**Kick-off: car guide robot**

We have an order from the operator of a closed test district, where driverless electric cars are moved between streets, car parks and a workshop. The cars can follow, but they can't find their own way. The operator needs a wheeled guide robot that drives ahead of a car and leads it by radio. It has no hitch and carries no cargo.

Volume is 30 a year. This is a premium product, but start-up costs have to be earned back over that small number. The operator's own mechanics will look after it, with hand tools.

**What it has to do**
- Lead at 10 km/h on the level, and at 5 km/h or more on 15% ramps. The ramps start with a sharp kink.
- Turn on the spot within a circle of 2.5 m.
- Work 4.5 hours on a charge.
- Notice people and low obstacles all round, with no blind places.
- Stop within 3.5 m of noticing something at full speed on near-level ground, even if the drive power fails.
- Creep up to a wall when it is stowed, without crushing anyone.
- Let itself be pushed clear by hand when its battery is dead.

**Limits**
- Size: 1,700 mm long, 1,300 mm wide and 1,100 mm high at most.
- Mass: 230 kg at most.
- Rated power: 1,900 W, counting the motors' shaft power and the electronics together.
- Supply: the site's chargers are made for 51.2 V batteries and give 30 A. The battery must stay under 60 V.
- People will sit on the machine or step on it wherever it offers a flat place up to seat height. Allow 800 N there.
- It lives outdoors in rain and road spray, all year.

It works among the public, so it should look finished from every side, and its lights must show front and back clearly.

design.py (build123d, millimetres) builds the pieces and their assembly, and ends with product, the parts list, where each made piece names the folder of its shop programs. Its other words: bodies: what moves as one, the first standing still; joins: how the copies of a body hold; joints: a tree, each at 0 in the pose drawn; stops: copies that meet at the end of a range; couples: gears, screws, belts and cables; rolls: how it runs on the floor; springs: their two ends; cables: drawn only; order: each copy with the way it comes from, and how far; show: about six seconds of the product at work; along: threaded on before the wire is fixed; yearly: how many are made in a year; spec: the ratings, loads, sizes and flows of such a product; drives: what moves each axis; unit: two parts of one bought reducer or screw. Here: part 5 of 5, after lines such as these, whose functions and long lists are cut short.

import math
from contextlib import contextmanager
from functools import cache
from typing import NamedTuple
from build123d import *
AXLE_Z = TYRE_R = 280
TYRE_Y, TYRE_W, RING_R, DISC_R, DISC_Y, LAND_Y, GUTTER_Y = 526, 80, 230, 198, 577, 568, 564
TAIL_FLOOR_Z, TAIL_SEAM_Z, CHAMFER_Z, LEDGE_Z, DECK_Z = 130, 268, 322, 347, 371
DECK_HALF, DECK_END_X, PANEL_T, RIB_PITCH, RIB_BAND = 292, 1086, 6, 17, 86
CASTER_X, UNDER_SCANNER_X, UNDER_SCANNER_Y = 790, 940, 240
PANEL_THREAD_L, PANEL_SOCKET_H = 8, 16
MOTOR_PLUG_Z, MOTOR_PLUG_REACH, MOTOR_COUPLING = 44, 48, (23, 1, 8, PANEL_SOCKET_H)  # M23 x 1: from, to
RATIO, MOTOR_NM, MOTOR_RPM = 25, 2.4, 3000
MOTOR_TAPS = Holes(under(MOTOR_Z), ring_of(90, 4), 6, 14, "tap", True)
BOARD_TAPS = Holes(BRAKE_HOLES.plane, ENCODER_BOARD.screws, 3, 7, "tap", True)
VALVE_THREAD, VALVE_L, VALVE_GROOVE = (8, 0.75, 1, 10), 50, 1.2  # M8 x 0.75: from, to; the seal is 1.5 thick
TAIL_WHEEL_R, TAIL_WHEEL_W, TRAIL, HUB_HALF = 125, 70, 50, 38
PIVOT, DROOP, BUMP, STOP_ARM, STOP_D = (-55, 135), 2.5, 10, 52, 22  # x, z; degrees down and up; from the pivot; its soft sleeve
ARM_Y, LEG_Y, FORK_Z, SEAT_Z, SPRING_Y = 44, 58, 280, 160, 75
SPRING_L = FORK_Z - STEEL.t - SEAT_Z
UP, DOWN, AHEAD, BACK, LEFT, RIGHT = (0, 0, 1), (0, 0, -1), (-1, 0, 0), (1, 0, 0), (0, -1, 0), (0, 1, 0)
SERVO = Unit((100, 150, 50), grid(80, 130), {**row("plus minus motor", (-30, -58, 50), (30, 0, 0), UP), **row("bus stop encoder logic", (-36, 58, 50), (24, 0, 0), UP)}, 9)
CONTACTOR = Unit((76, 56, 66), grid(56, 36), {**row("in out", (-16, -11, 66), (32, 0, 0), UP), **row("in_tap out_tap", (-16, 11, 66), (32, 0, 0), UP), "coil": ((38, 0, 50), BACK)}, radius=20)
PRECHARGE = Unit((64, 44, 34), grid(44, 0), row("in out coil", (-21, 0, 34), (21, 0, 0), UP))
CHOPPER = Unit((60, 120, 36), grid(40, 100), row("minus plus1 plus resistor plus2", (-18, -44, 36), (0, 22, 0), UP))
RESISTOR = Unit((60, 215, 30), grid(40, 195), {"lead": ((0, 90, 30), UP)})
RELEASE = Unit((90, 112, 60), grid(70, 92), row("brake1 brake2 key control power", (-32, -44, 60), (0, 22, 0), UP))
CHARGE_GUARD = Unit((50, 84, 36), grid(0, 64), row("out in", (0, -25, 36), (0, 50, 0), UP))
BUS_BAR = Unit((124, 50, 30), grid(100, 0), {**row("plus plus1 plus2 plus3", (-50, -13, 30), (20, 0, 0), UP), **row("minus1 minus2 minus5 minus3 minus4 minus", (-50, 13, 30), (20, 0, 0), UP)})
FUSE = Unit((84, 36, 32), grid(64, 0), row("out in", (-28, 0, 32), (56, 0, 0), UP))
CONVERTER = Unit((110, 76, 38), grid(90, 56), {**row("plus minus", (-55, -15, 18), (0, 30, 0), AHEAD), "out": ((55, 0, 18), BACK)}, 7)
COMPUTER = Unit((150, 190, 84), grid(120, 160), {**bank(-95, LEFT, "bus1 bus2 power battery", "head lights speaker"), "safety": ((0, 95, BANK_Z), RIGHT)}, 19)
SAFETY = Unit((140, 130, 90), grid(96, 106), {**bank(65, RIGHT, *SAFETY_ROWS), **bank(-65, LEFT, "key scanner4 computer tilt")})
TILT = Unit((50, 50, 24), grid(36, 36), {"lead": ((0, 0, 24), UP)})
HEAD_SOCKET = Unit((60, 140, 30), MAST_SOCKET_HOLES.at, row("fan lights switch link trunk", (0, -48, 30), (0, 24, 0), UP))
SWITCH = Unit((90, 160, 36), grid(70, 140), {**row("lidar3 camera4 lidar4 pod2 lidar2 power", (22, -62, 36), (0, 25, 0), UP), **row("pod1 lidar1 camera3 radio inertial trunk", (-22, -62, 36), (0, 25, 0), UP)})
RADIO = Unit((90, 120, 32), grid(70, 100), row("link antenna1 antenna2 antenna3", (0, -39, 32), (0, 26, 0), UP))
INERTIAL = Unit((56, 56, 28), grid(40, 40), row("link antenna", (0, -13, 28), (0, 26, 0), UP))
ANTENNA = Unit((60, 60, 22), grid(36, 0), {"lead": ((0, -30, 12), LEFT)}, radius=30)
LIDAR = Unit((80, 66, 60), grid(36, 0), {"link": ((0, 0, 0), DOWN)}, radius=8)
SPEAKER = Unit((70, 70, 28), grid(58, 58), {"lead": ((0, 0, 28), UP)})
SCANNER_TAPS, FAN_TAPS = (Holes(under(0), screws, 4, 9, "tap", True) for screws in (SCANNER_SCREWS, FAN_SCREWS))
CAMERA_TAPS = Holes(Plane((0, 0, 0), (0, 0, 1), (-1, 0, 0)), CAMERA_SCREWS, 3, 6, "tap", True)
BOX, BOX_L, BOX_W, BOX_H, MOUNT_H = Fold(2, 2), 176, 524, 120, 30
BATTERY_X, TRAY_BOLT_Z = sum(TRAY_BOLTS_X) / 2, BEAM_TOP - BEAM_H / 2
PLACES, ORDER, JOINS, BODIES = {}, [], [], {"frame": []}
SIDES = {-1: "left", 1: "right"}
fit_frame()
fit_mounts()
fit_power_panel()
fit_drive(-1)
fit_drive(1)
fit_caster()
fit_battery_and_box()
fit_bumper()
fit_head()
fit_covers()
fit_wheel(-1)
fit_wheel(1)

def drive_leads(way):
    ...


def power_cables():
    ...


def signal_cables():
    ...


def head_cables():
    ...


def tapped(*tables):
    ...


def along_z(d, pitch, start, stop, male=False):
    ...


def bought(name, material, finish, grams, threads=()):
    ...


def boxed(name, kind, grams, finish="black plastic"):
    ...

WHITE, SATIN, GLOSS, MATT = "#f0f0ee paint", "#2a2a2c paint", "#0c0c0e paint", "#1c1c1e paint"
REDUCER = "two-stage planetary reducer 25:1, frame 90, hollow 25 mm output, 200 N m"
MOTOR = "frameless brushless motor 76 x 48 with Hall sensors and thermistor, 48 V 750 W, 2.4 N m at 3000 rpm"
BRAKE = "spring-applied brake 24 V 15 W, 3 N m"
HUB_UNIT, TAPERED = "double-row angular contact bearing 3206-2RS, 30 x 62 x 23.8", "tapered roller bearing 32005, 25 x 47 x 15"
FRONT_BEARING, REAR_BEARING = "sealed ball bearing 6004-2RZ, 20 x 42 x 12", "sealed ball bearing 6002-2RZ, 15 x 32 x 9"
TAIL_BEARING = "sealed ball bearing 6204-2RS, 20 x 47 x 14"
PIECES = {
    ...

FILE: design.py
    "Bearing 6002 outer ring": bought(REAR_BEARING, "steel", "steel", 21),
    "Bearing 6204 inner ring": bought(TAIL_BEARING, "steel", "steel", 30),
    "Bearing 6204 outer ring": bought(TAIL_BEARING, "steel", "steel", 76),
    "Swivel bearing cone": bought(TAPERED, "steel", "steel", 75),
    "Swivel bearing cup": bought(TAPERED, "steel", "steel", 40),
    "Reducer case": bought(REDUCER, "steel", "black paint", 2900, tapped(MOTOR_TAPS)),
    "Reducer output": bought(REDUCER, "steel", "steel", 850),
    "Reducer input": bought(REDUCER, "steel", "steel", 650),
    "Stator": bought(MOTOR, "steel", "copper", 1150),
    "Rotor": bought(MOTOR, "steel", "steel", 450),
    "Brake body": bought(BRAKE, "steel", "zinc steel", 850, tapped(BOARD_TAPS)),
    "Brake disc": bought(BRAKE, "steel", "steel", 110),
    "Brake flange": bought("hardened friction flange 84 x 4 for the spring-applied brake", "steel", "steel", 150),
    "Signal socket": bought("sealed M12 panel socket with leads, for a hole M16 x 1.5", "brass", "nickel", 18, along_z(16, 1.5, 0, -PANEL_THREAD_L, True)),
    "Motor socket": bought("sealed M23 hybrid panel socket, 4 power + 8 signal poles + screen, 30 A, 60 A peak, for a hole M20 x 1.5", "brass", "nickel", 55, [*along_z(20, 1.5, 0, -PANEL_THREAD_L, True), *along_z(*MOTOR_COUPLING, True)]),
    "Motor plug": bought("angled M23 hybrid plug with coupling nut, 4 power + 8 signal poles + screen, 30 A, 60 A peak, for a lead of 12 to 15 mm", "zinc", "nickel", 140, along_z(*MOTOR_COUPLING)),
    "Rim": bought("plain 6061 tubeless motorcycle rim 17 x 2.15, undrilled but for its spot-faced 8.3 valve hole", "aluminium 6061-T6", MATT, 1700),
    "Tyre": bought("tubeless tyre 80/80-17", "rubber", "black rubber", 2900),
    "Valve": bought("clamp-in tubeless valve, 90 degrees, stem 50, with cap, for an 8.3 mm hole", "aluminium", MATT, 12, along_z(*VALVE_THREAD, True)),
    "Valve seal": bought("EPDM sealing washer 8 x 12 x 1.5", "rubber EPDM", "black rubber", 0.2),
    "Valve nut": bought("valve nut M8 x 0.75", "aluminium", "aluminium", 1, along_z(*VALVE_THREAD[:2], 0, 5)),
    "Stop sleeve": bought("polyurethane sleeve 16 x 22 x 8, 90 Shore A", "TPU", "yellow plastic", 2),
    "Tail wheel": bought("rubber-tyred wheel 250 x 70, 450 kg, bored 47", "aluminium", "black rubber", 3900),
    "Rubber mount": bought("rubber buffer 30 x 30, two M8 holes", "rubber", "black rubber", 45, [*along_z(8, 1.25, 0, 11), *along_z(8, 1.25, MOUNT_H, MOUNT_H - 11)]),
    "Dust cap": bought("dust cap for a 60 mm hole", "rubber", "black rubber", 18),
    "Mast bush": bought("cable bush 45 for a 50 mm hole", "rubber", "black rubber", 9),
    "Grommet": bought("edge trim for 2 mm sheet, cut to length", "rubber", "black rubber", 14),
    "Small grommet": bought("grommet 18 for a 22 mm hole", "rubber", "black rubber", 2),
    "Collar seal": bought("self-adhesive EPDM foam seal 6 x 6, cut to length", "foam", "black rubber", 8),
    "Waist seal": bought("self-adhesive EPDM foam tape 3 x 1.5, cut to length", "foam", "black rubber", 2),
    "Trim tape": bought("double-sided acrylic foam tape 5 x 0.8, cut to length", "foam", "black rubber", 4),
    "Seam seal": bought("self-adhesive EPDM strip 24 x 3, cut to length", "rubber EPDM", "black rubber", 9),
    "Deck strip": bought("self-adhesive EPDM strip 24 x 4, cut to length and punched", "rubber EPDM", "black rubber", 80),
    **{name: bought("bead of elastic polyurethane adhesive, 3 thick", "polyurethane rubber", "black rubber", 3) for name in ("Cover bead", "Fender bead", "Neck bead")},
    "Battery": bought("LiFePO4 pack 51.2 V 50 Ah, 100 A, with protection board, thermistors and precharge", "aluminium", "dark grey paint", 28000),
    "Servo drive": boxed("sealed servo drive 24-72 V, 20 A, 45 A peak, 24 V logic feed, CAN, SPI encoder, Hall and thermistor inputs, safe stop and safe torque off", SERVO, 900, "black paint"),
    "Contactor": boxed("contactor 100 A DC with mirror contact, coil 24 V 6 W", CONTACTOR, 430),
    "Precharge unit": boxed("precharge relay with resistor 22 ohm, coil 24 V 1 W", PRECHARGE, 120),
    "Brake chopper": boxed("braking chopper 58 V 50 A, with terminals for two drives", CHOPPER, 320),
    "Brake resistor": bought("aluminium-clad braking resistor 1.2 ohm 300 W, 3 kW peak, with thermal cut-out", "aluminium", "aluminium", 700, tapped(RESISTOR.taps())),
    "Release unit": boxed("standby supply 24 V 2 Ah with charger, protection board, thermistor and force-guided changeover relay", RELEASE, 800),
    "Charge guard": boxed("fuse 40 A 80 V with blocking diode, in a cover", CHARGE_GUARD, 160),
    "Head socket": boxed("block of five M12 sockets with leads", HEAD_SOCKET, 220),
    "Main fuse": boxed("fuse holder with fuse 80 A 80 V", FUSE, 120),
    "Bus bar": boxed("covered two-pole bus bar 150 A, with branch fuses", BUS_BAR, 300),
    "Converter 12 V": boxed("isolated converter 48 V to 12 V 200 W", CONVERTER, 550, "aluminium"),
    "Converter 24 V": boxed("isolated converter 48 V to 24 V 300 W", CONVERTER, 600, "aluminium"),
    "Computer": boxed("fanless vehicle computer 12 V 90 W, Ethernet, CAN, RS-485, audio", COMPUTER, 3200, "black paint"),
    "Safety controller": boxed("dual-channel safety controller with speed monitor and analogue inputs, 24 V 8 W, outputs 2 A", SAFETY, 1000, "yellow plastic"),
    "Inclinometer": boxed("dual-channel safety inclinometer, gyro-compensated, two axes, 24 V 2 W", TILT, 150, "yellow plastic"),
    "Network switch": boxed("12-port Ethernet switch 24 V, 90 W over its ports", SWITCH, 650),
    "Radio": boxed("vehicle link radio 24 V 8 W: wireless LAN, ultra-wideband, mobile", RADIO, 450),
    "Inertial unit": boxed("inertial unit with satellite receiver 24 V 3 W", INERTIAL, 120),
    "Antenna": boxed("puck antenna 60 mm", ANTENNA, 70),
    "Lidar": boxed("solid-state lidar 120 degrees, 24 V 12 W", LIDAR, 520),
    "Speaker": boxed("sealed speaker 4 ohm 10 W", SPEAKER, 150),
    "Camera": bought("sealed vehicle camera 2 W", "aluminium", "black plastic", 30, tapped(CAMERA_TAPS)),
    "Safety scanner": bought("safety laser scanner, 270 degrees, fields to 5 m, 24 V 5 W", "aluminium", "black plastic", 670, tapped(SCANNER_TAPS)),
    "Safety edge": bought("two-wire hollow safety edge 36 x 24, cut to length", "rubber EPDM", "black rubber", 520),
    "Fan": bought("filter fan 80 mm 24 V 3 W, with finger guard", "PBT-GF30", "black plastic", 130, tapped(FAN_TAPS)),
    "Stop button": bought("emergency stop button 22 mm, 40 mm head, two break contacts", "PC", "#e02a20 plastic", 45, along_z(22, 1.5, 0, -16, True)),
    "Service switch": bought("battery disconnect switch 60 V 100 A", "PC", "red plastic", 130, along_z(30, 1.5, 0, -18, True)),
    "Charge socket": bought("touch-safe charge socket 60 V 30 A, with two pilot contacts", "PA6", "black plastic", 90, along_z(30, 1.5, 0, -18, True)),
    "Release switch": bought("spring-return key switch 22 mm, one make and two positive-opening break contacts, 24 V 2 A", "PC", "chrome", 50, along_z(22, 1.5, 0, -16, True)),
    "Reset button": bought("push button 22 mm, one make contact", "PC", "blue plastic", 30, along_z(22, 1.5, 0, -16, True)),
    "Panel nut M22": bought("panel nut M22 x 1.5", "PA6", "black plastic", 3, along_z(22, 1.5, 0, 6)),
    "Panel nut M30": bought("panel nut M30 x 1.5", "PA6", "black plastic", 5, along_z(30, 1.5, 0, 6)),
    "Front LED strip": bought("sealed LED strip lamp, white, 24 V 5 W", "PVC", "white plastic", 18),
    "Rear LED strip": bought("sealed LED strip lamp, red, 24 V 9 W", "PVC", "red plastic", 32),
    "Corner LED strip": bought("LED strip lamp, blue-white, 24 V 2 W", "PVC", "white plastic", 6),
    "Pod light": bought("LED marker lamp, blue, 24 V 0.5 W", "PC", "#3c78ff plastic", 2),
}

SWING_AT = [CASTER_X + PIVOT[0], 0, PIVOT[1]]
hinge = lambda name, parent, at, axis, moves=None, **more: {"name": name, "type": "hinge", "on": parent, "moves": moves or name, "at": at, "axis": list(axis), **more}
spring_end = lambda body, way, z: [body, [CASTER_X + TRAIL, way * SPRING_Y, z]]
RATED_NM = round(MOTOR_NM * RATIO * 0.92)  # two planetary stages pass 92%

product = {
    "name": "Three-wheeled car guide robot",
    "yearly": 30,
    "pieces": PIECES,
    "bodies": BODIES,
    # Screws in tapped metal are set with medium thread locker.
    "joins": JOINS,
    "joints": [
        *[hinge(f"{name} {part}", "frame", [0, way * TYRE_Y, AXLE_Z], LEFT) for way, name in SIDES.items() for part in ("wheel", "rotor")],
        hinge("swivel", "frame", [CASTER_X, 0, FORK_Z], UP, "fork", holds_by="load"),  # the road turns it; the felt ring only damps shimmy
        hinge("bump", "fork", SWING_AT, LEFT, "swing arms", range=[-DROOP, BUMP], holds_by="load"),  # as drawn, the springs carry the tail; the arms droop when the wheel follows a dip
        hinge("tail wheel", "swing arms", [CASTER_X + TRAIL, 0, TAIL_WHEEL_R], LEFT),
    ],
    "stops": [{"joint": "bump", "at": at, "between": ["Left swing arm-1", "Stop sleeve-1"]} for at in (-DROOP, BUMP)],
    "couples": [{"follows": f"{name} rotor", "drive": f"{name} wheel", "ratio": RATIO, "between": [f"Reducer input-{n}", f"Reducer output-{n}"], "unit": True} for n, name in enumerate(SIDES.values(), 1)],
    # Each wheel: 55 N m rated against 52 on a 17% ramp, and 12.7 km/h at most. Its 3 N m brake holds 82 N m against 46 on that ramp,
    # and stops 200 kg at 0.3 g on the level and 0.13 g down the ramp; a brake that is 30% over its rating gives 0.4 g, well under the 0.67 g that would lift the tail.
    "drives": [{"joint": f"{name} wheel", "by": [f"Stator-{n}", f"Rotor-{n}"], "rated": RATED_NM, "peak": 120, "speed": MOTOR_RPM * 6 // RATIO, "brake": True} for n, name in enumerate(SIDES.values(), 1)],
    "springs": [{"copy": f"Spring-{n}", "from": spring_end("swing arms", way, SEAT_Z), "to": spring_end("fork", way, SEAT_Z + SPRING_L)} for n, way in enumerate(SIDES, 1)],
    "rolls": {"along": list(AHEAD), "wheels": [["left wheel", "Tyre-1"], ["right wheel", "Tyre-2"], ["tail wheel", "Tail wheel-1"]]},
    # 51.2 V, 80 A: battery, main fuse, service switch, bus bar (16 mm2). Two contactors in series feed the chopper's terminals, and these the servo drives (10 mm2, 39 A peak each).
    # Contactor 1 closes first; the precharge unit then fills the drives across contactor 2 (22 ohm, 2.3 A, 0.5 s). Each coil lead brings back a mirror contact, so a weld is found.
    # Braking: the pack is charged to 56 V. From 58 V on, the chopper burns what it refuses in the 1.2 ohm resistor: 2.8 kW, against 2.3 kW at the start of a full stop and 0.55 kW down the ramp. The drives bear 72 V.
    # Charging, 30 A: touch-safe socket, charge guard (40 A fuse, and a diode that keeps the socket dead), the battery's charge port. The socket's pilot contacts bar driving.
    # The pack stays under 60 V and is isolated from the frame, so no metal needs an earth.
    # 12 V, 16 A: its converter feeds the computer, which drives the speaker, reads the battery, and commands both servo drives by CAN and the light board by RS-485.
    # 24 V, 12 A: its converter feeds the fuse board: safety controller 5 A, floor fans 1 A, fans of box and head 1 A, network switch 5 A, light board and release unit 3 A,
    # the servo drives' logic 2 A. So drives, CAN and encoders stay awake when the contactors are open.
    # Motors: each on its servo drive's "motor" socket, by one screened hybrid lead. Power poles (4 x 4 mm2): three phases and the case.
    # Signal poles (8 x 0.25 mm2): five for the Hall sensors (5 V, 0 V, A, B, C), two for the thermistor, and one spare.
    # Encoders: each board gives its angle by SPI to that drive's "encoder" socket (5 V); the drive finds and stores the magnet's offset to the poles at its first run.
    # Safe speed: the safety controller compares the boards' A and B tracks (speed1-2) with the Hall signals (stop1-2), and reads the slope from the inclinometer (tilt).
    # It switches speed limits and the scanners' fields by speed, direction and slope, and stops the robot if a limit is passed; the computer slows down ahead of a ramp by its map.
    # Scanners (scanner1-4): a broken field makes the drives slow down under watch, with the contactors closed. Fields are laid out for 0.15 s of response and the brakes alone:
    #   to 3% of slope, 12.7 km/h at most: the drives stop it at 0.3 g (91 N m a wheel), the brakes at 0.27 g in 2.9 m; the field is 3.3 m long.
    #   from 3% to 17%, 6 km/h at most: the drives stop it at 0.15 g (87 N m a wheel), the brakes at 0.13 g in 1.4 m; the field is 1.8 m long.
    # Only the nose's field is ever muted, for docking at a watched 0.1 m/s or less; the safety edge then guards the nose.
    # Stop buttons and safety edge (button1-2, edge): the same slowing, then safe torque off (stop1-2), brakes and contactors (coil1-2). The reset button is behind the right hatch.
    # Brakes: the safety controller's output "brakes" runs through the release unit to both. The key behind the left hatch puts them on that unit's own cells, so that a dead robot can be pushed,
    # but only while a hand holds it turned: let go, it springs back and the brakes close. Its two break contacts (key) are a stop input, which drops torque and contactors until a reset.
    # The release relay's mirror contact comes back in the "brakes" lead: the robot can't drive unless the brakes are on the safety controller.
    # Head: five leads end at the socket block under the mast. Lidars, cameras, radio and inertial unit take power and data from the network switch.
    # Lamps: seven switched 24 V outputs of the light board.
    "cables": [*drive_leads(-1), *drive_leads(1), *power_cables(), *signal_cables(), *head_cables()],  # their small plugs, and the ties that hold them to the frame and to each other, are left out
    # Service, with the wheels on. Power panel, plugs and the screws of head and neck: take off the barrel's top.
    # Battery and swivel: the grab rails, through the skirt's key holes, the tail cover and the deck's bearers; no lead crosses over the pack. Computer: then the shoulders and the neck's back.
    # Head: slide off the chin, and lift the top. A drive comes out sideways once its wheel is off and its four plugs are pulled.
    "order": ORDER,
    "show": [
        {"light": True, "seconds": 0.5},
        {"move": {"roll": 1500}, "seconds": 2.5},
        {"move": {"bump": 6}, "seconds": 0.3},
        {"move": {"bump": 0}, "seconds": 0.3},
        {"move": {"swivel": 180, "roll": 1100}, "seconds": 1.2},
        {"move": {"swivel": 360, "roll": 2400}, "seconds": 1.8},
    ],
    "spec": {
        "size": [1530, 1154, 963],
        "grams": 200000,
        "volts": 51.2,
        "watts": 1900,
        "run_hours": 4.5,
        "loads": [{"on": "Ribbed panel-1", "newtons": 800, "way": list(DOWN), "at": [BATTERY_X, 0, DECK_Z + PANEL_T]}],  # someone sits or steps on the deck
    },
}
